**Background**

University labs, camera-rig builders and small robot shops buy joints from our catalogue and bolt them to their own brackets. They need a flat hollow-shaft joint actuator that turns a camera, scanner or light arm, with the payload's cables passing through its middle. Their controllers take position from a sensor on the payload. We are a small motor maker with our own machine shop.

**Goals**

- Carry a 1 kg payload whose centre lies up to 100 mm off the axis, in any attitude.
- Give 1 N m continuously and 2.9 N m for up to 2 s.
- Turn endlessly, and reach 450 rpm at 1 N m.
- Move smoothly, with no free play at the output in rotation or tilt at any working temperature.
- Turn freely by hand when unpowered, so that users can balance the payload.

**Constraints**

- Outside diameter at most 100 mm, thickness at most 25 mm, mass at most 400 g.
- A clear passage of at least 25 mm on the axis.
- Bracket side: four M2.5 screws on an 80 mm circle, or four M3 on 55 mm. Payload side: four M3 on 55 mm. Nothing we supply may stand beyond the mounting face.
- Users' three-phase drivers run on 24 V, give up to 8.2 A rms and are set for 30 rpm/V. Users solder on their own wires.
- Indoor use from -20 to 40 °C, near workshop dust and steel chips. The rating applies on an aluminium plate of 150 x 150 x 6 mm.
- 1,500 a year. It is a mid-priced product: cost matters, but smooth motion comes first.
- Our lathe has no face-grooving tool, and the thinnest electrical sheet we stock is 0.35 mm.

**Design reasoning**

**What the payload asks**

1. **One load, two cases.** With the axis level, 1 kg at 100 mm needs 9.81 N x 0.1 m = 0.98 N m of torque. With the axis upright, the same 0.98 N m tilts the bearings. The 2.9 N m peak is for acceleration.

**Torque around an open hole**

2. **No gears.** A gear stage would allow a smaller motor. But 0.05 mm of backlash at a 30 mm radius is 1.7 mrad of free play, and gears drag when the user balances the payload. The load therefore bolts straight to the rotor.

3. **The rotor goes outside.** Torque grows with the air gap's radius. Teeth and yoke take 10 mm of radius. If they lay outside the rotor, in a 1.5 mm housing at the full 100 mm limit, the gap would lie at 50 - 1.5 - 10 = 38.5 mm. With the rotor outside it lies at 40.15 mm, in a motor only 87 mm across.

4. **36 teeth, 42 poles.** This pair has 252 small cogging steps a turn; 36 teeth with 24 poles would have 72 larger ones. Many poles also allow a thin steel ring. The gap field averages about 0.68 T, so half a pole puts 0.68 x 3.0 / 1.45 = 1.4 T into the ring's 1.45 mm wall. With 24 poles it would be 2.5 T, which saturates steel.

5. **24 turns a tooth.** Twelve coils in series make 288 turns a phase. With an estimated peak field of 1.07 T, 2 x 288 x 0.933 x 1.07 x 0.008 m x 0.040 m = 0.184 V s/rad. In star that is 0.32 between leads, or 30 rpm/V. Torque is 1.5 x 0.184 x √2 = 0.39 N m per ampere rms, so 2.8 A gives 1.09 N m and 8.2 A gives 3.2 N m before saturation. The wire is 0.45 mm copper, 0.5 mm over its enamel, in two layers. A third layer would meet the next coil at the slot's root.

**Getting the heat into the bracket**

6. **One aluminium base is both hub and heat path.** The winding loses 3 x 2.8² x 0.9 ohm = 21 W cold and about 29 W warm. The stack is bonded on a 59.96 mm hub that is one piece with the mounting face. I estimate 0.9 K/W from copper to base and 1.5 K/W from an anodised plate to air. The base then reaches 40 + 29 x 1.5 = 84 °C and the copper about 110 °C. A separate hub would add a joint to this path.

**Two thin bearings in a flat motor**

7. **Spread the bearings.** Two 35 x 44 x 5 mm ball bearings leave room for a 30 mm bore. Side by side, their centres would be 5 mm apart and carry 0.98 / 0.005 = 196 N each. A 4.5 mm shoulder sets them 9.5 mm apart, which brings this to 103 N, against a rating near 2 kN. That also leaves room for a payload that overhangs the output face.

8. **Take out the play, then lock it.** A wave washer presses the inner rings toward each other with 36 N. They slide on a 34.98 mm journal, and a slow retaining compound then bonds them. A circlip backs up the bond.

**A thin rotor with 42 magnets**

9. **Steel only where flux runs.** A steel ring backs the magnets; the cap and shaft are one aluminium piece, for low mass. The ring is pressed on with 0.03 mm of interference, because the aluminium tightens by another 0.06 mm at 80 °C. In the cold the bond must hold it. A comb on the cap spaces the magnets over half their length.

10. **Keep chips from the magnets.** A lip on the base reaches 0.9 mm inside the ring, with 0.3 mm of radial gap. Any chip must turn two corners.

**Solder pads under a flat face**

11. **Terminals in a pocket.** The board's outer face lies 0.8 mm below the mounting face, and its solder joints stand 0.4 mm high. Most of the pocket's floor stays behind the board and backs the pads against the iron. A slot in it passes the phase leads.

**Making 1,500 a year**

- Base and cap: 6061-T6, turned, milled, tumbled and anodised. Castings would still need every fit machined. The cap's deep cup is milled, since we cannot face-groove it, and its fits are finished in one chucking.
- Ring: S235 tube, turned and zinc plated.
- Laminations: 23 of 0.35 mm M270-35A, stamped. At 34,500 a year they carry a progressive die.
- Coils: wound on the teeth, over 0.15 mm of fused epoxy powder.
- Terminal board: 1 mm FR4, etched and routed.
- Shim washer: 0.5 mm brass, laser cut. It gives the wave washer a flat face under the circlip.
- Bought: bearings (6707 ZZ, C3), magnets (N42SH, 8 x 5 x 1.7 mm), wave washer, circlip, hot-surface labels, and four M2.5 x 3 mm set screws for the box.

**Putting it together**

1. Bond the laminations, fuse the coat, wind the three phases, solder and sleeve the star point, and varnish.
2. Bond the stator on the hub. A flat clocks it, so that the leads meet their slot.
3. Thread the board over the leads from outside, bond it, solder and trim.
4. Press and bond a bearing into each end of the hub.
5. Press and bond the ring on the cap. Lower each magnet down the comb 0.5 mm clear of the ring, then lay it outward onto its glue.
6. Wet the journal with compound and lower the rotor on a guide, since the magnets pull hard.
7. Fit wave washer, shim washer and circlip, and cure at 40 °C.
8. Press three hot-surface labels onto the ring, and pack the motor with its instructions and set screws.

To service it, remove the circlip, press the journal out warm and fit new bearings, since the force passes through their balls. That is a workshop repair, and the price of a bonded journal.

**Check against the brief**

Two changes called for below are not yet in the model: it still has the bonded preload and the short circlip land.

- Diameter, thickness, passage: met, at 87, 22.3 and 30 mm against 100, 25 and 25 mm. The labels add 0.2 mm to the diameter.
- Mass: met by estimate. The pieces add up to about 343 g, inside 400 g; weigh the first one.
- Payload and 1 N m continuous: to be tested. The heat sums take an anodised plate; a bare one runs hotter, so the brief must still say which the rating means. Holding still is the worst case: one phase then carries more than the others, and I estimate 125 °C in it. The base will be too hot to touch, and on a light arm I expect only about 0.6 N m to last. Against burns, three 10 mm hot-surface labels (ISO 7010 W017) sit round the rotor ring, so that one shows at any angle. The base's own rim has only 4.5 mm of straight height, and a payload can cover the cap. The instructions in the box have users keep the base and the bracket, which is nearly as hot, out of reach without shutting off their air.
- 2.9 N m for 2 s: to be tested. The driver must enforce the time limit, which the instructions give: 8.2 A rms for at most 2 s. They also have it keep the rms current over repeated peaks and pauses to 2.8 A on the plate, and to less on a light arm, since peaks in quick succession would overheat the winding.
- 30 rpm/V: to be tested; it rests on the estimated field.
- 450 rpm at 1 N m: to be tested, and tight. Warm, 15 V of back voltage and 8.5 V of resistive drop take 23.5 of the 24 V, before inductance. That and the driver's own drop must be worked out before release: if they take more than the 0.5 V left, the winding needs less resistance.
- Endless turning: met by the joint itself, which has no stops. Cables led through the bore twist with the payload, so endless turning with them needs a slip ring from the user.
- Smooth motion: to be tested.
- No free play: in rotation there is no gear to give any, but at -20 °C the ring's 0.03 mm press loosens by 0.04 mm. Glue alone, under the ring and in the magnets' comb, must then carry 2.9 N m without play, which is to be tested. Missed in tilt when hot: above about 60 °C the hub outgrows the shaft, and I estimate 0.015 mm of radial play at full thermal load. Before release, the preload must be made to follow the heat without leaving play between ring and journal, which may cost more drag.
- Free by hand: to be tested, since cogging and bearing drag are not yet measured. There is no brake, so an unbalanced payload drops when power fails. The instructions warn of this too, and have users balance the payload or, where it has to hang off the axis, keep people clear of its swing.
- Screw patterns: met, with four M2.5 on 80 mm and four M3 on 55 mm in the base, and four M3 on 55 mm in the cap. Screws may enter 4.5 mm in the M2.5 holes and 5.5 mm in the M3 holes on both sides.
- Nothing beyond the mounting face: met; the shaft ends 0.3 mm inside it and the solder 0.4 mm. The bracket needs an opening for the user's wires.
- -20 to 40 °C: to be tested, above all the ring's bond in the cold.
- Dust and chips: to be tested. The payload's screws close the cap's holes, but a bracket on the M3 pattern leaves the base's four M2.5 holes open into the motor. The set screws in the box plug them. The instructions have users set them flush and with threadlocker, since nothing stops a screw that is driven too far.
- Circlip land: missed, with 1 mm of shaft where DIN 471 asks for 3 mm. In shear, π x 33 x 1 = 104 mm² holds 8 kN at 80 MPa, but that leaves out the land's bending and the groove's notch. Before release, shaft and base must grow by 2 mm, which makes the motor 24.3 mm thick, still inside 25 mm, and about 22 g heavier.
- Price: not costed.

design.py (build123d, millimetres) builds the pieces and their assembly, and ends with product, the parts list, where each made piece names the folder of its shop programs. Its other words: bodies: what moves as one, the first standing still; joins: how the copies of a body hold; joints: a tree, each at 0 in the pose drawn; flexible: thin and springy; cables: drawn only; order: each copy with the way it comes from, and how far; show: about six seconds of the product at work; stands: false if it is held, hung or bolted down; mounted: what a wall, door or bench holds; part_of: the larger machine; in_place: wound, tied or threaded where it sits; yearly: how many are made in a year; spec: the ratings, loads, sizes and flows of such a product; drives: what moves each axis; tools: tool points with their payload; tolerances: datums, sizes and fits that matter, by piece.

FILE: design.py
"""Flat hollow-shaft gimbal motor, 87 x 22.3: outer rotor, 36 teeth, 42 poles, 30 rpm/V, 1 N m on 24 V.

The pieces are built about z, the motor's axis. Stations (_Z) count from the base's mounting face toward
the output face, and +y points at the terminal window.
"""

import functools
import math

from build123d import *


VOLTS, PEAK_AMPS, RATED_RPM, RATED_TORQUE, PEAK_TORQUE = 24, 8.2, 450, 1, 2.9  # amperes rms, N m

OUTER_D = 87
LENGTH = 22.3  # to the output face
RIM_CHAMFER = 0.7
LEAD_IN = 0.3
EDGE_BREAK = 0.2

# Bearings: 6707 ZZ, back to back under a wave washer's preload; clearance C3, since the aluminium hub closes their thin outer rings
BEARING_BORE = 35
BEARING_D = 44
BEARING_W = 5
BEARING_CORNER = 0.25
NEAR_BEARING_Z = 4
FAR_BEARING_Z = 13.5
INNER_LAND_D, OUTER_LAND_D = 37.8, 41.2
BALL_D, BALLS = 2.4, 26
BALL_CIRCLE = (BEARING_BORE + BEARING_D) / 2
SHIELD_D, SHIELD_RIM, SHIELD_T = 42.2, 0.55, 0.2
SHIELD_SUNK, SHIELD_SEAT = 0.1, 0.6  # its rim and its back, below the ring's face
SHIELD_NOTCHES, SHIELD_NOTCH_W, SHIELD_NOTCH_ANGLE = 19, 0.5, -52

# Stator
TEETH = 36
STATOR_D, STATOR_BORE = 80, 60
SHEET_T, SHEETS = 0.35, 23
STACK = SHEET_T * SHEETS
STACK_Z = 8
TOOTH_W, SLOT_MOUTH, SLOT_CORNER = 2.8, 1.5, 0.25
TOOTH_ROOT, TOOTH_SHOE = 32.1, 39.2  # along the tooth, from the axis
KEY_FLAT, KEY_ANGLE = 29.5, -45  # a flat in the bore clocks the stack, so that its leads meet the base's slot
COAT_T, COAT_BORE, COAT_D = 0.15, 62.4, 79.6  # the epoxy leaves the seat and the pole faces bare

# Winding: 24 turns a tooth and 12 coils a phase, in star, give 30 rpm/V and 1.8 ohm between leads
WIRE_D = 0.5
WIRE_PITCH = 0.52  # from turn to turn and from layer to layer
TURNS = 24  # in two layers
COIL_END = TOOTH_W / 2 + COAT_T + WIRE_PITCH + WIRE_D  # the turns' half-round ends stand so far beyond the stack
TAIL = 2  # where the wire's ends leave the coil
COIL_FOOT = TOOTH_ROOT + COAT_T + 0.03
COIL_ORDER = "ABbcCAabBCca" * 3  # small letters are wound the other way
TOOTH_PITCH = 360 / TEETH
FIRST_TOOTH = 90 - 1.5 * TOOTH_PITCH  # the three phases begin right behind the terminal board
STAR_TOOTH, STAR_L, STAR_W, STAR_T = 29, 4, 2.6, 1.2
SLEEVE_D = 0.7  # on the phase leads
LOOP_R, LOOP_Z, LOOP_AT = 31.5, 3.4, 0.1  # the wire's way to the next tooth, lowest so many teeth from the forward coil
LANE_R, LANE_Z, LANE_PITCH = 36.2, 4.3, 0.7  # its way past the other phases, a lane for each
STAR_LANE_Z, STAR_LANES = 3.6, (1, -1, 0)  # the ends run side by side to the star point, so many pitches off LANE_R
LANE_ON, LANE_OFF = 0.9, 1.7  # it joins and leaves its lane so many teeth from the coils

# Base
BAND_Z = 5.4  # the fixed band of the rim ends here
PLATE_T = 2  # under the channel for the wires
CHANNEL_ARC = 316  # the channel stops short of the board's floor
LEDGE_BORE, LEDGE_Z = 75, 4  # gives the outer holes 1.5 d of thread; screws enter 4.5 at most
SKIRT_BORE = 83.2
LIP_D, LIP_Z = 84.8, 6.9  # labyrinth lip inside the rotor ring
RECESS_D, RECESS_DEPTH, RECESS_FILLET = 49.5, 4, 0.4
SEAT_D = BEARING_D - 0.02  # middle of N6, for the 6707's outer ring
SHOULDER_BORE = 42.4
HUB_D = STATOR_BORE - 0.04  # leaves the bond line
HUB_Z = FAR_BEARING_Z
HUB_FLAT = KEY_FLAT - 0.15  # clears the stack's flat at both their limits
STEP_D = 61.2  # the stack stops on it
RELIEF_W, RELIEF_DEPTH = 1, 0.2
NECK_D, NECK_Z = 48, FAR_BEARING_Z + BEARING_W  # an even wall keeps the far bearing round
CHANNEL_R, CHANNEL_W = (LEDGE_BORE + STEP_D) / 4, (LEDGE_BORE - STEP_D) / 2
POCKET_R, POCKET_ARC, POCKET_ANGLES = (SKIRT_BORE - CHANNEL_W) / 2, 72, (0, 180, 270)  # they lighten the ledge between the screws
HOLES, HOLE_ANGLE = 4, 45
OUTER_CIRCLE, OUTER_THREAD, OUTER_SINK = 80, 2.5, 2.9  # M2.5, ISO 261
INNER_CIRCLE, INNER_THREAD, INNER_SINK = 55, 3, 3.5  # M3, ISO 261
INNER_THREAD_DEPTH, INNER_DRILL_D, INNER_DRILL_DEPTH = 5.5, 2.5, 7
WINDOW_W, WINDOW_H, WINDOW_CORNER, WINDOW_Y = 15, 9, 1, 35.5
FLOOR_BACK_Z = 3  # the window is a pocket, whose floor backs the board under its pads
LEAD_SLOT_W, LEAD_SLOT_H = 13, 4  # in that floor: passes the phase leads, and clears the board's lands

# Terminal board: it goes into the window from outside, over the leads
BOARD_PLAY = 0.15  # a side
BOARD_W, BOARD_H, BOARD_CORNER = WINDOW_W - 2 * BOARD_PLAY, WINDOW_H - 2 * BOARD_PLAY, WINDOW_CORNER
BOARD_T = 1
BOARD_Z = 0.8  # keeps the solder below the mounting face
WINDOW_DEPTH = BOARD_Z + BOARD_T
PHASES, PAD_PITCH = 3, 4.5
PHASE_XS = [(k - 1) * PAD_PITCH for k in range(PHASES)]
PAD_W, PAD_H, PAD_CORNER, PAD_Y = 3.1, 3.7, 0.6, 37.2
TINNING_T = 0.1  # solder on the pads, ready for the user's leads
JOINT_D, JOINT_H, JOINT_Y = 2.6, 0.4, 33.4
LEAD_HOLE = 1.1

# Rotor
POLES = 42
AIR_GAP, BOND_LINE = 0.3, 0.05  # before and behind the magnets
MAGNET_T, MAGNET_W, MAGNET_L = 1.7, 5, 8
MAGNET_R = STATOR_D / 2 + AIR_GAP
RING_Z, RING_W = 6, 12.5
RING_BORE = 2 * (MAGNET_R + MAGNET_T + BOND_LINE)
RING_MOUTH_D, RING_MOUTH_DEPTH = 85.4, 1.5  # round the base's lip
THROUGH_BORE, BORE_CHAMFER = 30, 0.5
SHAFT_D = BEARING_BORE - 0.02  # about g6: the 6707's inner rings slide up to their preload, and are bonded there
UNDERCUT_W, UNDERCUT_DEPTH = 1, 0.1  # at the collar
SHAFT_Z = 0.3  # the shaft ends clear of the user's bracket
COLLAR_D = 37.4  # bears on the far bearing's inner ring
CAP_RIM_Z = RING_Z + RING_W
CAP_FLOOR_Z = 19.3
CAP_BACK_Z = 20.7  # the rim's chamfer ends here
SPIGOT_D = RING_BORE + 0.03  # a light press, since it tightens by 0.06 at 80 C; the bond holds it in the cold
SPIGOT_BORE = 81.4
MAGNET_SEAT_Z = STACK_Z + MAGNET_L
SPACER_H, MAGNET_PLAY = MAGNET_L / 2, 0.1  # a comb on the spigot guides and spaces the magnets
SPACER_Z = MAGNET_SEAT_Z - SPACER_H
SPACER_D = RING_BORE - 0.2  # the comb leads the ring onto the spigot
MAGNET_LIFT = 0.5  # off the ring, on a magnet's way in
FLANGE_D = 63  # raised output face
LOAD_CIRCLE, LOAD_THREAD = 55, 3  # M3, ISO 261
PAD_RING_W, PAD_RING_Z = 6, 17.8  # thickens the cap for the load holes; screws enter 5.5 at most

# Wave washer, shim washer and circlip, DIN 471 35 x 1.5
# The wave washer gives 32 N/mm: 36 N as drawn, and 19 to 40 N over the stack's tolerances, 1 to 2% of a bearing's rating
WAVE_BORE, WAVE_D, WAVE_T, WAVES = 35.5, 38.9, 0.35, 4  # it bears on the inner ring only
WAVE_FREE, WAVE_H, PRELOAD = 1.8, 0.7, 36  # free and fitted height, N
WAVE_Z = NEAR_BEARING_Z - WAVE_H
WASHER_BORE, WASHER_D = 35.2, 39.5
WASHER_T = 0.5
WASHER_Z = WAVE_Z - WASHER_T
GROOVE_D, GROOVE_W = 33, 1.6  # DIN 471
CLIP_T, CLIP_D, CLIP_OFFSET = 1.5, 38.4, 1.3
CLIP_GAP, CLIP_LUG_W, CLIP_LUG_R, CLIP_CORNER = 5, 6.4, 21.6, 0.5
CLIP_EYE_D, CLIP_EYE_R = 2.7, 19.1
CLIP_ANGLE = -115
CLIP_Z = WASHER_Z - CLIP_T  # it bears on the groove's outer flank, which leaves 1 mm of shaft where DIN 471 asks for 3

# Hot-surface labels, on the rotor ring: the base's rim is too low for them, and a payload can cover the cap
LABEL_SIDE, LABEL_T = 10, 0.1
LABEL_Z = RING_Z + (RING_W - LABEL_SIDE) / 2
LABEL_ANGLES = (45, 165, 285)  # one shows at any angle of the rotor


def polar(radius, angle):
    return radius * math.cos(math.radians(angle)), radius * math.sin(math.radians(angle))


def turned(x, y, angle):
    c, s = polar(1, angle)
    return x * c - y * s, x * s + y * c


def corners(sketch, *points):
    return [v for v in sketch.vertices() if any(math.dist((v.X, v.Y), p) < 1e-4 for p in points)]


def make_base():
    outer, seat, hub, recess = OUTER_D / 2, SEAT_D / 2, HUB_D / 2, RECESS_D / 2
    near_stop = NEAR_BEARING_Z + BEARING_W
    with BuildPart() as base:
        with BuildSketch(Plane.XZ) as section:
            Polygon((recess, 0), (outer, 0), (outer, BAND_Z), (LIP_D / 2, BAND_Z), (LIP_D / 2, LIP_Z),
                    (SKIRT_BORE / 2, LIP_Z), (SKIRT_BORE / 2, LEDGE_Z), (LEDGE_BORE / 2, LEDGE_Z), (LEDGE_BORE / 2, FLOOR_BACK_Z),
                    (STEP_D / 2, FLOOR_BACK_Z), (STEP_D / 2, STACK_Z),
                    (hub, STACK_Z), (hub, HUB_Z), (NECK_D / 2, HUB_Z), (NECK_D / 2, NECK_Z), (seat, NECK_Z),
                    (seat, FAR_BEARING_Z), (SHOULDER_BORE / 2, FAR_BEARING_Z), (SHOULDER_BORE / 2, near_stop),
                    (seat, near_stop), (seat, RECESS_DEPTH), (recess, RECESS_DEPTH), align=None)
            chamfer(corners(section, (outer, 0)), RIM_CHAMFER)
            chamfer(corners(section, (recess, 0), (hub, HUB_Z), (seat, NECK_Z), (seat, RECESS_DEPTH)), LEAD_IN)
            chamfer(corners(section, (outer, BAND_Z), (NECK_D / 2, NECK_Z)), EDGE_BREAK)
            fillet(corners(section, (recess, RECESS_DEPTH)), RECESS_FILLET)
            with Locations((hub - RELIEF_DEPTH, STACK_Z)):
                Rectangle(RELIEF_DEPTH, RELIEF_W, align=Align.MIN, mode=Mode.SUBTRACT)
        revolve(axis=Axis.Z)
        with BuildSketch(Plane.XY.offset(PLATE_T)):  # channel for the wires, and pockets in the ledge
            SlotArc(CenterArc((0, 0), CHANNEL_R, -90 - CHANNEL_ARC / 2, CHANNEL_ARC, mode=Mode.PRIVATE), CHANNEL_W)
            for angle in POCKET_ANGLES:
                SlotArc(CenterArc((0, 0), POCKET_R, angle - POCKET_ARC / 2, POCKET_ARC, mode=Mode.PRIVATE), CHANNEL_W)
        extrude(amount=LEDGE_Z - PLATE_T, mode=Mode.SUBTRACT)
        with BuildSketch(Plane.XZ.rotated((0, 0, KEY_ANGLE))):  # the stack's flat, with its lead-in
            Polygon((HUB_FLAT, STACK_Z), (hub + 1, STACK_Z), (hub + 1, HUB_Z), (HUB_FLAT - LEAD_IN, HUB_Z),
                    (HUB_FLAT, HUB_Z - LEAD_IN), align=None)
        extrude(amount=hub, both=True, mode=Mode.SUBTRACT)
        with BuildSketch():  # terminal window
            with Locations((0, WINDOW_Y)):
                RectangleRounded(WINDOW_W, WINDOW_H, WINDOW_CORNER)
        extrude(amount=WINDOW_DEPTH, mode=Mode.SUBTRACT)
        face = base.faces().sort_by(Axis.Z)[0]
        chamfer(face.inner_wires().sort_by(SortBy.LENGTH)[0].edges(), EDGE_BREAK)
        with BuildSketch():  # slot for the phase leads
            with Locations((0, JOINT_Y)):
                SlotOverall(LEAD_SLOT_W, LEAD_SLOT_H)
        extrude(amount=FLOOR_BACK_Z, mode=Mode.SUBTRACT)
        with Locations(Plane.XY.reverse()):  # mounting holes
            with PolarLocations(OUTER_CIRCLE / 2, HOLES, HOLE_ANGLE):
                CounterSinkHole(OUTER_THREAD / 2, OUTER_SINK / 2, LEDGE_Z, 90)
            with PolarLocations(INNER_CIRCLE / 2, HOLES, HOLE_ANGLE):
                CounterSinkHole(INNER_THREAD / 2, INNER_SINK / 2, INNER_THREAD_DEPTH, 90)
                Hole(INNER_DRILL_D / 2, INNER_DRILL_DEPTH)
    return base.part


def magnet_seat():
    """One gap of the comb, along x, with a lead-in on both flanks."""
    half = (MAGNET_W + MAGNET_PLAY) / 2
    side = [(half, MAGNET_SEAT_Z), (half, SPACER_Z + LEAD_IN), (half + LEAD_IN, SPACER_Z)]
    with BuildPart(mode=Mode.PRIVATE) as seat:
        with BuildSketch(Plane.YZ.offset(MAGNET_R + MAGNET_T / 2)):
            Polygon(*side[::-1], *[(-y, z) for y, z in side], align=None)
        extrude(amount=MAGNET_T, both=True)
    return seat.part


def make_rotor_cap():
    outer, shaft, bore, spigot, comb = OUTER_D / 2, SHAFT_D / 2, THROUGH_BORE / 2, SPIGOT_D / 2, SPACER_D / 2
    undercut, undercut_z = shaft - UNDERCUT_DEPTH, NECK_Z - UNDERCUT_W
    seat = magnet_seat()
    with BuildPart() as cap:
        with BuildSketch(Plane.XZ) as section:
            Polygon((bore, SHAFT_Z), (shaft, SHAFT_Z), (shaft, undercut_z), (undercut, undercut_z + 2 * UNDERCUT_DEPTH),
                    (undercut, NECK_Z), (COLLAR_D / 2, NECK_Z), (COLLAR_D / 2, CAP_FLOOR_Z),
                    (SPIGOT_BORE / 2, CAP_FLOOR_Z), (SPIGOT_BORE / 2, SPACER_Z), (comb, SPACER_Z), (comb, MAGNET_SEAT_Z),
                    (spigot, MAGNET_SEAT_Z + spigot - comb), (spigot, CAP_RIM_Z), (outer, CAP_RIM_Z), (outer, CAP_BACK_Z),
                    (FLANGE_D / 2, CAP_BACK_Z), (FLANGE_D / 2, LENGTH), (bore, LENGTH), align=None)
            chamfer(corners(section, (outer, CAP_BACK_Z)), RIM_CHAMFER)
            chamfer(corners(section, (bore, LENGTH), (FLANGE_D / 2, LENGTH)), BORE_CHAMFER)
            chamfer(corners(section, (shaft, SHAFT_Z), (comb, SPACER_Z)), LEAD_IN)
            chamfer(corners(section, (bore, SHAFT_Z)), EDGE_BREAK)
            with Locations((GROOVE_D / 2, CLIP_Z)):  # circlip groove, DIN 471
                Rectangle(shaft - GROOVE_D / 2, GROOVE_W, align=Align.MIN, mode=Mode.SUBTRACT)
            with Locations((LOAD_CIRCLE / 2, PAD_RING_Z)):
                Rectangle(PAD_RING_W, CAP_FLOOR_Z - PAD_RING_Z, align=(Align.CENTER, Align.MIN))
        revolve(axis=Axis.Z)
        with PolarLocations(0, POLES):
            add(seat, mode=Mode.SUBTRACT)
        with Locations((0, 0, LENGTH)):  # load holes
            with PolarLocations(LOAD_CIRCLE / 2, HOLES, HOLE_ANGLE):
                CounterSinkHole(LOAD_THREAD / 2, INNER_SINK / 2, LENGTH - PAD_RING_Z, 90)
    return cap.part


def make_rotor_ring():
    outer, bore, mouth = OUTER_D / 2, RING_BORE / 2, RING_MOUTH_D / 2
    with BuildPart() as ring:
        with BuildSketch(Plane.XZ) as section:
            Polygon((mouth, 0), (outer, 0), (outer, RING_W), (bore, RING_W), (bore, RING_MOUTH_DEPTH),
                    (mouth, RING_MOUTH_DEPTH), align=None)
            chamfer(corners(section, (outer, 0), (bore, RING_W)), LEAD_IN)
            chamfer(corners(section, (outer, RING_W)), EDGE_BREAK)
        revolve(axis=Axis.Z)
    return ring.part


def make_magnet():
    with BuildPart() as magnet:
        with BuildSketch():
            with Locations((-MAGNET_R, 0)):
                Circle(MAGNET_R + MAGNET_T)
                Circle(MAGNET_R, mode=Mode.SUBTRACT)
            Rectangle(4 * MAGNET_T, MAGNET_W, mode=Mode.INTERSECT)
        extrude(amount=MAGNET_L)
    return magnet.part


def slot_outline(coat=0):
    """The corners of one slot, which lies along x: root, shoulder and neck on each side, and a mouth beyond the rim."""
    flank, half = -TOOTH_W / 2 - coat, SLOT_MOUTH / 2 - coat
    root = turned(TOOTH_ROOT + coat, flank, TOOTH_PITCH / 2)
    shoulder = turned(TOOTH_SHOE - coat, flank, TOOTH_PITCH / 2)
    neck = (shoulder[0] + (shoulder[1] - half) * math.tan(math.radians(TOOTH_PITCH / 2)), half)
    side = [root, shoulder, neck, (STATOR_D / 2 + 2 * SLOT_CORNER, half)]
    return [(x, -y) for x, y in side] + side[::-1]


@functools.cache
def toothed_ring(bore, outside, coat=0):
    with BuildSketch() as slot:
        Polygon(*slot_outline(coat), align=None)
        fillet(slot.vertices(), SLOT_CORNER - coat)
    with BuildSketch() as ring:
        Circle(outside / 2)
        Circle(bore / 2, mode=Mode.SUBTRACT)
        with PolarLocations(0, TEETH):
            add(slot.sketch, mode=Mode.SUBTRACT)
    return ring.sketch


def make_lamination():
    with BuildPart() as sheet:
        extrude(toothed_ring(STATOR_BORE, STATOR_D), amount=SHEET_T)
        with BuildSketch():  # the flat in the bore
            Circle(STATOR_BORE / 2)
            with PolarLocations(KEY_FLAT, 1, KEY_ANGLE):
                Rectangle(STATOR_BORE, STATOR_BORE, align=(Align.MIN, Align.CENTER), mode=Mode.INTERSECT)
        extrude(amount=SHEET_T)
    return sheet.part


def make_slot_insulation():
    with BuildPart() as coat:
        extrude(Pos(0, 0, -COAT_T) * toothed_ring(COAT_BORE, COAT_D, COAT_T), amount=STACK + 2 * COAT_T)
        extrude(toothed_ring(STATOR_BORE, STATOR_D), amount=STACK, mode=Mode.SUBTRACT)
    return coat.part


def wire_legs(hand):
    """Where the wire passes through the slots beside a tooth that lies along x, in the order of winding.

    The first layer runs out along the tooth, the second comes back, and both ends point at the base.
    """
    legs = []
    for k in range(2 * TURNS):
        layer = int(k > TURNS)
        place = (2 * TURNS + 1 - k) // 2 if layer else k // 2
        across = TOOTH_W / 2 + COAT_T + WIRE_D / 2 + layer * WIRE_PITCH
        legs.append(Vector(WIRE_D / 2 + place * WIRE_PITCH, hand * (-1) ** k * across))
    return legs


@functools.cache
def make_forward_coil():
    legs, tail = wire_legs(1), Vector(0, 0, -STACK / 2 - TAIL)
    with BuildPart() as coil:
        with BuildLine():
            here = legs[0] + tail
            for k, (leg, following) in enumerate(zip(legs, legs[1:])):
                way = Vector(0, 0, (-1) ** k)
                Line(here, leg + way * STACK / 2)
                here = following + way * STACK / 2
                TangentArc(leg + way * STACK / 2, here, tangent=way)
            Line(here, legs[-1] + tail)
        with BuildSketch(Plane(legs[0] + tail)):
            Circle(WIRE_D / 2)
        sweep()
    return coil.part


def make_reverse_coil():
    with BuildPart() as coil:
        add(make_forward_coil())
        mirror(about=Plane.XZ, mode=Mode.REPLACE)
    return coil.part


def make_star_point():
    """The sleeved splice of the three phases, pressed down on a coil's end."""
    with BuildPart() as star:
        with BuildSketch(Plane.XZ):
            SlotOverall(STAR_W, STAR_T)
        extrude(amount=STAR_L / 2, both=True)
        with BuildSketch(Plane.YZ):
            with Locations((0, COIL_END)):
                Circle(COIL_END)
        extrude(amount=STAR_W, both=True, mode=Mode.SUBTRACT)
    return star.part


def make_terminal_board():
    """Its top is the face in the window."""
    with BuildPart() as board:
        with BuildSketch():
            RectangleRounded(BOARD_W, BOARD_H, BOARD_CORNER)
            with Locations((0, WINDOW_Y - JOINT_Y)):
                with GridLocations(PAD_PITCH, 0, PHASES, 1):
                    Circle(LEAD_HOLE / 2, mode=Mode.SUBTRACT)
        extrude(amount=BOARD_T)
    return board.part


def make_solder_joint():
    plug = LEAD_HOLE / 2 - 0.02
    with BuildPart() as joint:
        with BuildSketch(Plane.XZ):
            with BuildLine():
                TangentArc((0, JOINT_H), (JOINT_D / 2, 0), tangent=(1, 0))
                Polyline((JOINT_D / 2, 0), (plug, 0), (plug, -BOARD_T), (0, -BOARD_T), (0, JOINT_H))
            make_face()
        revolve(axis=Axis.Z)
    return joint.part


def make_pad_tinning():
    with BuildPart() as tinning:
        with BuildSketch():
            RectangleRounded(PAD_W, PAD_H, PAD_CORNER)
        extrude(amount=TINNING_T)
    return tinning.part


def bearing_ring(bore, outside):
    with BuildSketch() as section:
        with Locations((bore / 2, 0)):
            Rectangle((outside - bore) / 2, BEARING_W, align=Align.MIN)
        seats = [(d / 2, z) for d in (BEARING_BORE, BEARING_D) for z in (0, BEARING_W)]
        chamfer(corners(section, *seats), BEARING_CORNER)
        with Locations((BALL_CIRCLE / 2, BEARING_W / 2)):
            Circle(BALL_D / 2 + 0.02, mode=Mode.SUBTRACT)
        with Locations((SHIELD_D / 2, 0), (SHIELD_D / 2, BEARING_W)):
            Rectangle(2 * SHIELD_RIM, 2 * SHIELD_SEAT, align=(Align.MAX, Align.CENTER), mode=Mode.SUBTRACT)
    with BuildPart() as ring:
        revolve(Plane.XZ * section.sketch, axis=Axis.Z)
    return ring.part


def make_bearing_outer_ring():
    return bearing_ring(OUTER_LAND_D, BEARING_D)


def make_bearing_inner_ring():
    return bearing_ring(BEARING_BORE, INNER_LAND_D)


def make_bearing_balls():
    with BuildPart() as balls:
        with BuildSketch(Plane.XZ):  # the cage
            with Locations((BALL_CIRCLE / 2, BEARING_W / 2)):
                Rectangle(BALL_D / 3, BALL_D / 4)
        revolve(axis=Axis.Z)
        with Locations((0, 0, BEARING_W / 2)):
            with PolarLocations(BALL_CIRCLE / 2, BALLS):
                Sphere(BALL_D / 2)
    return balls.part


def make_bearing_shield():
    outer, bore, web_z = SHIELD_D / 2, INNER_LAND_D / 2 + SHIELD_T, SHIELD_SEAT - SHIELD_T
    with BuildPart() as shield:
        with BuildSketch(Plane.XZ) as section:
            Polygon((bore, web_z), (outer - SHIELD_RIM, web_z), (outer - SHIELD_RIM, SHIELD_SUNK), (outer, SHIELD_SUNK),
                    (outer, SHIELD_SEAT), (bore, SHIELD_SEAT), align=None)
            fillet(corners(section, (outer - SHIELD_RIM, SHIELD_SUNK), (outer, SHIELD_SUNK)), SHIELD_T)
        revolve(axis=Axis.Z)
        with BuildSketch():  # notches in the rolled rim
            with PolarLocations(outer, SHIELD_NOTCHES, SHIELD_NOTCH_ANGLE):
                Rectangle(3 * SHIELD_RIM, SHIELD_NOTCH_W)
        extrude(amount=web_z, mode=Mode.SUBTRACT)
    return shield.part


def make_wave_washer():
    """At its fitted height."""
    wave, angles = (WAVE_H - WAVE_T) / 2, [k * 30 / WAVES for k in range(12 * WAVES)]
    with BuildPart() as washer:
        with BuildLine() as rims:
            for d in (WAVE_BORE, WAVE_D):
                Spline(*[(*polar(d / 2, a), wave + polar(wave, WAVES * a)[0]) for a in angles], periodic=True)
        extrude(Face.make_surface_from_curves(*rims.edges()), amount=WAVE_T, dir=(0, 0, 1))
    return washer.part


def make_shim_washer():
    with BuildPart() as washer:
        with BuildSketch():
            Circle(WASHER_D / 2)
            Circle(WASHER_BORE / 2, mode=Mode.SUBTRACT)
        extrude(amount=WASHER_T)
    return washer.part


def make_circlip():
    """Sprung into its groove, with the gap toward +x."""
    across = (CLIP_GAP + CLIP_LUG_W) / 2
    with BuildPart() as clip:
        with BuildSketch() as flat:
            Rectangle(CLIP_LUG_R, CLIP_GAP + 2 * CLIP_LUG_W, align=(Align.MIN, Align.CENTER))
            Circle(CLIP_LUG_R, mode=Mode.INTERSECT)
            with Locations((-CLIP_OFFSET, 0)):
                Circle(CLIP_D / 2)
            Circle(GROOVE_D / 2, mode=Mode.SUBTRACT)
            Rectangle(2 * CLIP_LUG_R, CLIP_GAP, align=(Align.MIN, Align.CENTER), mode=Mode.SUBTRACT)
            fillet(flat.vertices().filter_by_position(Axis.X, 0, CLIP_LUG_R), CLIP_CORNER)
            along = math.sqrt(CLIP_EYE_R**2 - across**2)
            with Locations((along, across), (along, -across)):
                Circle(CLIP_EYE_D / 2, mode=Mode.SUBTRACT)
        extrude(amount=CLIP_T)
    return clip.part


def make_warning_label():
    """Bent round the rotor ring, on its +x side."""
    with BuildPart() as label:
        with BuildSketch():
            Circle(OUTER_D / 2 + LABEL_T)
            Circle(OUTER_D / 2, mode=Mode.SUBTRACT)
            with Locations((OUTER_D / 2, 0)):
                Rectangle(LABEL_SIDE, LABEL_SIDE, mode=Mode.INTERSECT)
        extrude(amount=LABEL_SIDE)
    return label.part


MOTOR = Location((0, 0, OUTER_D / 2), (-90, 0, 0))
BEARING_STATIONS = (NEAR_BEARING_Z, FAR_BEARING_Z)
NORTH_ANGLES, SOUTH_ANGLES = ([k * 360 / POLES for k in range(first, POLES, 2)] for first in (0, 1))
FORWARD_TEETH = [k for k, letter in enumerate(COIL_ORDER) if letter.isupper()]
REVERSE_TEETH = [k for k, letter in enumerate(COIL_ORDER) if letter.islower()]


def at(z, angle=0, radius=0):
    return MOTOR * Rot(0, 0, angle) * Pos(radius, 0, z)


def tooth_angle(tooth):
    return FIRST_TOOTH + tooth * TOOTH_PITCH


def on_tooth(tooth):
    return at(STACK_Z + STACK / 2, tooth_angle(tooth), COIL_FOOT)


def on_board(x, y, depth=0):
    """A place on the board's outer face, or so far behind it, that looks out of the window."""
    return at(BOARD_Z + depth) * Pos(x, y) * Rot(180, 0, 0)


if __name__ == "__main__":
    lamination, magnet = make_lamination(), make_magnet()
    joint, tinning = make_solder_joint(), make_pad_tinning()
    forward_coil, reverse_coil = make_forward_coil(), make_reverse_coil()
    outer_ring, inner_ring = make_bearing_outer_ring(), make_bearing_inner_ring()
    balls, shield = make_bearing_balls(), make_bearing_shield()
    label = make_warning_label()
    shield_places = [at(z) * side for z in BEARING_STATIONS for side in (Pos(), Pos(0, 0, BEARING_W) * Rot(180, 0, 0))]
    assembly = Compound(children=[
        at(0) * make_base(),  # Base-1
        on_board(0, WINDOW_Y, BOARD_T) * make_terminal_board(),  # Terminal board-1
        *[on_board(x, JOINT_Y) * joint for x in PHASE_XS],  # Solder joint
        *[on_board(x, PAD_Y) * tinning for x in PHASE_XS],  # Pad tinning
        *[at(STACK_Z + k * SHEET_T) * lamination for k in range(SHEETS)],  # Stator lamination
        at(STACK_Z) * make_slot_insulation(),  # Slot insulation-1
        *[on_tooth(k) * forward_coil for k in FORWARD_TEETH],  # Forward coil
        *[on_tooth(k) * reverse_coil for k in REVERSE_TEETH],  # Reverse coil
        at(STACK_Z - COIL_END, tooth_angle(STAR_TOOTH), LANE_R) * make_star_point(),  # Star point-1
        *[at(z) * outer_ring for z in BEARING_STATIONS],  # Bearing outer ring
        *[at(z) * inner_ring for z in BEARING_STATIONS],  # Bearing inner ring
        *[at(z) * balls for z in BEARING_STATIONS],  # Bearing balls
        *[place * shield for place in shield_places],  # Bearing shield
        at(0) * make_rotor_cap(),  # Rotor cap-1
        at(RING_Z) * make_rotor_ring(),  # Rotor ring-1
        *[at(STACK_Z, angle, MAGNET_R) * magnet for angle in NORTH_ANGLES],  # North magnet
        *[at(STACK_Z, angle, MAGNET_R) * magnet for angle in SOUTH_ANGLES],  # South magnet
        at(WAVE_Z) * make_wave_washer(),  # Wave washer-1
        at(WASHER_Z) * make_shim_washer(),  # Shim washer-1
        at(CLIP_Z, CLIP_ANGLE) * make_circlip(),  # Circlip-1
        *[at(LABEL_Z, angle) * label for angle in LABEL_ANGLES],  # Warning label
    ])


def copies(piece, count):
    return [f"{piece}-{k + 1}" for k in range(count)]


def bearing_copies(k):
    return [f"Bearing outer ring-{k}", f"Bearing inner ring-{k}", f"Bearing balls-{k}",
            f"Bearing shield-{2 * k - 1}", f"Bearing shield-{2 * k}"]


def coil_copy(tooth):
    kind, teeth = ("Forward", FORWARD_TEETH) if tooth in FORWARD_TEETH else ("Reverse", REVERSE_TEETH)
    return f"{kind} coil-{teeth.index(tooth) + 1}"


def waypoint(place, heading):
    """A cable's point at a place on the stator, with its heading in that place's axes."""
    ahead = (place * Pos(heading)).position - place.position
    return ["stator", [round(v, 2) for v in place.position], [round(v, 3) for v in ahead]]


def coil_end(tooth, end, heading):
    """end: 0 where the wire enters the coil, -1 where it leaves."""
    leg = wire_legs(1 if tooth in FORWARD_TEETH else -1)[end]
    return waypoint(on_tooth(tooth) * Pos(leg.X, leg.Y, -STACK / 2 - TAIL), heading)


def s_bend(start, end):
    """Two equal arcs between cable points that head the same way."""
    a, b, heading = Vector(start[1]), Vector(end[1]), Vector(start[2])
    chord = (b - a).normalized()
    return [start, waypoint(Pos((a + b) / 2), chord * 2 * heading.dot(chord) - heading), end]


def phase_wires(phase):
    """One phase's wire outside its coils: from the board to the first, from each to the next, and on to the star point."""
    teeth = [k for k, letter in enumerate(COIL_ORDER) if letter.upper() == "ABC"[phase]]
    up, down, onward, back = (0, 0, 1), (0, 0, -1), (0, 1, 0), (0, -1, 0)
    lane_z, star_r = LANE_Z - phase * LANE_PITCH, LANE_R + STAR_LANES[phase] * LANE_PITCH
    lead = s_bend(waypoint(at(WINDOW_DEPTH) * Pos(-PHASE_XS[phase], JOINT_Y), up), coil_end(teeth[0], 0, up))
    runs = []
    for a, b in zip(teeth, teeth[1:]):
        if b == a + 1:
            between = [at(LOOP_Z, tooth_angle(a + (LOOP_AT if a in FORWARD_TEETH else 1 - LOOP_AT)), LOOP_R)]
        else:
            between = [at(lane_z, tooth_angle(k), LANE_R) for k in (a + LANE_ON, (a + b) / 2, b - LANE_OFF)]
        runs.append([coil_end(a, -1, down), *[waypoint(place, onward) for place in between], coil_end(b, 0, up)])
    to_star = [at(STAR_LANE_Z, tooth_angle(k), star_r) for k in range(teeth[-1] - 1, STAR_TOOTH + 1, -1)]
    to_star.append(at(STACK_Z - COIL_END, tooth_angle(STAR_TOOTH), star_r) * Pos(0, STAR_L / 2))
    runs.append([coil_end(teeth[-1], -1, down), *[waypoint(place, back) for place in to_star]])
    return [{"d": SLEEVE_D, "finish": "white plastic", "through": lead}, *[{"d": WIRE_D, "finish": "copper", "through": run} for run in runs]]


def magnet_step(name, angle):
    """It comes down the comb clear of the ring, and is then laid outward onto its glue."""
    inward = at(0, angle, -MAGNET_LIFT).position - MOTOR.position
    return {"put": [name], "path": [[round(v, 3) for v in inward], [0, -RING_W, 0]]}


def label_step(name, angle):
    """It is pressed onto the ring from outside."""
    outward = at(0, angle, LABEL_SIDE).position - MOTOR.position
    return {"put": [name], "path": [[round(v, 3) for v in outward]]}


LAMINATIONS = copies("Stator lamination", SHEETS)
SEATED_SHEETS = LAMINATIONS[math.ceil(RELIEF_W / SHEET_T):int((HUB_Z - LEAD_IN - STACK_Z) / SHEET_T)]
COILS = [coil_copy(k) for k in range(TEETH)]
MAGNETS = copies("North magnet", POLES // 2) + copies("South magnet", POLES // 2)
SOLDER_JOINTS, TINNING = copies("Solder joint", PHASES), copies("Pad tinning", PHASES)
LABELS = copies("Warning label", len(LABEL_ANGLES))
SOLDER = {"bought": "solder SAC305", "material": "tin", "finish": "tin", "grams": 0.01}
BEARING = {"bought": "thin section ball bearing 6707 ZZ C3, 35 x 44 x 5", "material": "bearing steel", "finish": "ground steel"}
MAGNET = {"material": "sintered neodymium", "finish": "nickel", "grams": 0.51}
BASE_SIDE, OUTPUT_SIDE = [0, -1, 0], [0, 1, 0]
GENERAL = "ISO 2768-fH"  # the fine class keeps the labyrinth open

product = {
    "name": "Flat hollow-shaft gimbal motor, direct-drive joint actuator",
    "yearly": 1500,
    "pieces": {
        "Base": {"folder": "base", "material": "aluminium 6061-T6", "finish": "#a6a6aa anodised aluminium"},
        "Rotor cap": {"folder": "rotor_cap", "material": "aluminium 6061-T6", "finish": "#959b9e anodised aluminium"},
        "Rotor ring": {"folder": "rotor_ring", "material": "mild steel S235", "finish": "#c4c6c9 zinc steel"},
        "Stator lamination": {"folder": "stator_lamination", "material": "electrical steel M270-35A", "finish": "steel"},
        # A phase is one wire, wound on its twelve teeth; each coil is a piece here, and the wire between is a cable
        "Forward coil": {"folder": "forward_coil", "material": "copper", "finish": "copper", "flexible": True},
        "Reverse coil": {"folder": "reverse_coil", "material": "copper", "finish": "copper", "flexible": True},
        "Terminal board": {"folder": "terminal_board", "material": "FR4", "finish": "black plastic"},
        "Shim washer": {"folder": "shim_washer", "material": "brass C260", "finish": "brass"},
        # Only powder, sleeve and solder are bought; the maker fuses the coat, splices the star and solders
        "Slot insulation": {"bought": "epoxy resin coating powder, class H, fused on 0.15 thick", "material": "epoxy resin", "finish": "#2f7d4f plastic", "grams": 2},
        "Star point": {"bought": "soldered splice in glass-fibre sleeve 2 x 4", "material": "copper", "finish": "white plastic", "grams": 0.05},
        "Solder joint": SOLDER,
        "Pad tinning": SOLDER,
        "North magnet": {"bought": "arc magnet N42SH 8 x 5 x 1.7, north pole inside, with a paint dot on that face", **MAGNET},
        "South magnet": {"bought": "arc magnet N42SH 8 x 5 x 1.7, south pole inside", **MAGNET},
        "Bearing outer ring": {**BEARING, "grams": 6},
        "Bearing inner ring": {**BEARING, "grams": 5.5},
        "Bearing balls": {**BEARING, "grams": 2},
        "Bearing shield": {**BEARING, "grams": 0.6},
        "Wave washer": {"bought": f"wave spring washer {WAVE_BORE} x {WAVE_D} x {WAVE_T}, {WAVES} waves, free height {WAVE_FREE}, {PRELOAD} N at {WAVE_H}",
                        "material": "spring steel", "finish": "bright steel", "grams": 0.55, "flexible": True},
        "Circlip": {"bought": "external retaining ring 35 x 1.5 with wide lugs, for a DIN 471 groove", "material": "spring steel", "finish": "blackened spring steel", "grams": 4},
        "Warning label": {"bought": "self-adhesive polyester label 10 x 10, hot surface, ISO 7010 W017", "material": "polyester", "finish": "#f2c200 plastic", "grams": 0.01},
    },
    "bodies": {
        "stator": ["Base-1"],
        "rotor": ["Rotor cap-1", "Rotor ring-1", *MAGNETS, *copies("Bearing inner ring", 2), "Wave washer-1", "Shim washer-1", "Circlip-1", *LABELS],
    },
    "joins": [
        *[[a, b, "glue"] for a, b in zip(LAMINATIONS, LAMINATIONS[1:])],
        [LAMINATIONS[0], "Base-1", "glue"],
        *[[sheet, "Base-1", "glue"] for sheet in SEATED_SHEETS],
        *[["Slot insulation-1", sheet, "glue"] for sheet in (LAMINATIONS[0], LAMINATIONS[-1])],
        *[[coil, "Slot insulation-1", "glue"] for coil in COILS],  # impregnating varnish
        ["Star point-1", coil_copy(STAR_TOOTH), "glue"],
        ["Terminal board-1", "Base-1", "glue"],  # epoxy, on the window's floor and round the board's edge
        *[[solder, "Terminal board-1", "solder"] for solder in SOLDER_JOINTS + TINNING],
        # Retaining compound for 175 C: it holds the outer rings when the hub is warm, and the rotor ring when the cap is cold
        *[[ring, "Base-1", how] for ring in copies("Bearing outer ring", 2) for how in ("press", "glue")],
        *[["Rotor ring-1", "Rotor cap-1", how] for how in ("press", "glue")],
        # A slow grade on the journal sets at 40 C, after the wave washer has taken out the play; that preload lasts to 60 C
        *[[ring, "Rotor cap-1", "glue"] for ring in copies("Bearing inner ring", 2)],
        *[[magnet, seat, "glue"] for magnet in MAGNETS for seat in ("Rotor ring-1", "Rotor cap-1")],
        ["Circlip-1", "Rotor cap-1", "snap"],
        *[[label, "Rotor ring-1", "glue"] for label in LABELS],
    ],
    "joints": [{"name": "rotor", "type": "hinge", "on": "stator", "moves": "rotor", "at": [0, FAR_BEARING_Z, OUTER_D / 2], "axis": OUTPUT_SIDE}],
    "drives": [{"joint": "rotor", "by": [LAMINATIONS[SHEETS // 2], MAGNETS[0]], "rated": RATED_TORQUE, "peak": PEAK_TORQUE,
                "speed": RATED_RPM * 360 / 60, "brake": False}],
    "tools": [{"on": "Rotor cap-1", "at": [0, LENGTH, OUTER_D / 2], "payload_kg": 1}],
    # Supply: three phases from the user's 24 V driver, 2.8 A rms rated and 8.2 A rms at peak torque, on the pads of the terminal board.
    # The driver has the fuse, limits the current and stops the motor; there is no brake, encoder or other sensor.
    # At 2.8 A the winding (0.9 ohm a phase) loses 21 W cold and 29 W warm, through stack, hub and base (0.9 K/W) into the user's bracket.
    # Rated torque lasts in air of 40 C on a bracket that gives 1.5 K/W (anodised aluminium, 150 x 150 x 6): base 85 C, copper 110 C,
    # and 125 C in the phase that carries most at a standstill. On a light arm (4 K/W), 1.7 A and 0.6 N m last.
    # Peak current heats the copper by 17 K/s: the driver allows it for 2 s, and keeps the rms current to the lasting one.
    # Each pad leads to a solder joint, a sleeved lead, the phase's twelve coils in series and the star point.
    "cables": [wire for phase in range(PHASES) for wire in phase_wires(phase)],
    "order": [
        {"put": ["Base-1"]},
        {"group": "wound stator", "steps": [
            {"put": [LAMINATIONS[0]]},
            *[{"put": [sheet], "from": OUTPUT_SIDE, "travel": 10} for sheet in LAMINATIONS[1:]],
            {"put": ["Slot insulation-1"], "in_place": "poured"},  # sprayed as powder and fused
            *[{"put": [coil for coil, letter in zip(COILS, COIL_ORDER) if letter.upper() == phase], "in_place": "wound"} for phase in "ABC"],
            {"put": ["Star point-1"], "from": BASE_SIDE, "travel": 10},
        ]},
        # Its leads are set to the board's pitch and left long: they pass the open slot in view, take the board outside, and are then trimmed
        {"put": ["@wound stator"], "from": OUTPUT_SIDE, "travel": 25},
        {"put": ["Terminal board-1"], "from": BASE_SIDE, "travel": 10},
        # The solder is melted on from the window's side
        {"put": SOLDER_JOINTS, "from": BASE_SIDE, "travel": 10},
        {"put": TINNING, "from": BASE_SIDE, "travel": 10},
        {"put": bearing_copies(1), "from": BASE_SIDE, "travel": 15},
        {"put": bearing_copies(2), "from": OUTPUT_SIDE, "travel": 15},
        {"group": "rotor bell", "steps": [
            {"put": ["Rotor cap-1"]},
            {"put": ["Rotor ring-1"], "from": BASE_SIDE, "travel": 25},
            *[magnet_step(name, angle) for name, angle in zip(MAGNETS, NORTH_ANGLES + SOUTH_ANGLES)],
        ]},
        {"put": ["@rotor bell"], "from": OUTPUT_SIDE, "travel": 30},
        {"put": ["Wave washer-1"], "from": BASE_SIDE, "travel": 10},
        {"put": ["Shim washer-1"], "from": BASE_SIDE, "travel": 10},
        {"put": ["Circlip-1"], "from": BASE_SIDE, "travel": 10},
        *[label_step(name, angle) for name, angle in zip(LABELS, LABEL_ANGLES)],
    ],
    "show": [
        {"move": {"rotor": 90}, "seconds": 1},
        {"move": {"rotor": -90}, "seconds": 1.5},
        {"move": {"rotor": 720}, "seconds": 3.5, "steady": True},
    ],
    "stands": False,
    "mounted": ["Base-1"],
    "part_of": "camera gimbal or robot joint",
    "tolerances": {
        "Base": {"general": GENERAL, "datums": [[(SEAT_D + SHOULDER_BORE) / 4, 0, FAR_BEARING_Z], [SEAT_D / 2, 0, FAR_BEARING_Z + BEARING_W / 2]],
                 "features": [*[{"at": [SEAT_D / 2, 0, z + BEARING_W / 2], "size": "JS6", "position": 0.02} for z in BEARING_STATIONS],
                              {"at": [HUB_D / 2, 0, (STACK_Z + HUB_Z) / 2], "size": "js7", "position": 0.02},
                              {"at": [*polar(HUB_FLAT, KEY_ANGLE), (STACK_Z + HUB_Z) / 2], "place": 0.05},
                              {"at": [(SEAT_D + SHOULDER_BORE) / 4, 0, NEAR_BEARING_Z + BEARING_W], "place": 0.05},
                              {"at": [INNER_CIRCLE / 2, 0, 0], "place": 0.05}]},
        "Rotor cap": {"general": GENERAL, "datums": [[(SHAFT_D + COLLAR_D) / 4, 0, NECK_Z], [SHAFT_D / 2, 0, FAR_BEARING_Z]],
                      "features": [{"at": [SHAFT_D / 2, 0, FAR_BEARING_Z], "size": "js6", "ra": 0.8},
                                   {"at": [SPIGOT_D / 2, 0, (MAGNET_SEAT_Z + CAP_RIM_Z) / 2], "size": "js6", "position": 0.04},
                                   {"at": [(GROOVE_D + SHAFT_D) / 4, 0, CLIP_Z], "place": 0.05},
                                   {"at": [(THROUGH_BORE + SHAFT_D) / 4, 0, SHAFT_Z], "place": 0.05}]},
        "Rotor ring": {"general": GENERAL, "datums": [[(RING_BORE + OUTER_D) / 4, 0, RING_W], [RING_BORE / 2, 0, RING_W / 2]],
                       "features": [{"at": [RING_BORE / 2, 0, RING_W / 2], "size": "JS6"}]},
    },
    "spec": {
        "grams": 343, "size": [OUTER_D, LENGTH, OUTER_D], "volts": VOLTS, "rpm": RATED_RPM,
        "loads": [{"joint": "rotor", "newton_metres": PEAK_TORQUE}],
        "mates": [["Base-1", f"PCD {OUTER_CIRCLE}"], ["Base-1", f"PCD {INNER_CIRCLE}"], ["Rotor cap-1", f"PCD {LOAD_CIRCLE}"]],
    },
}
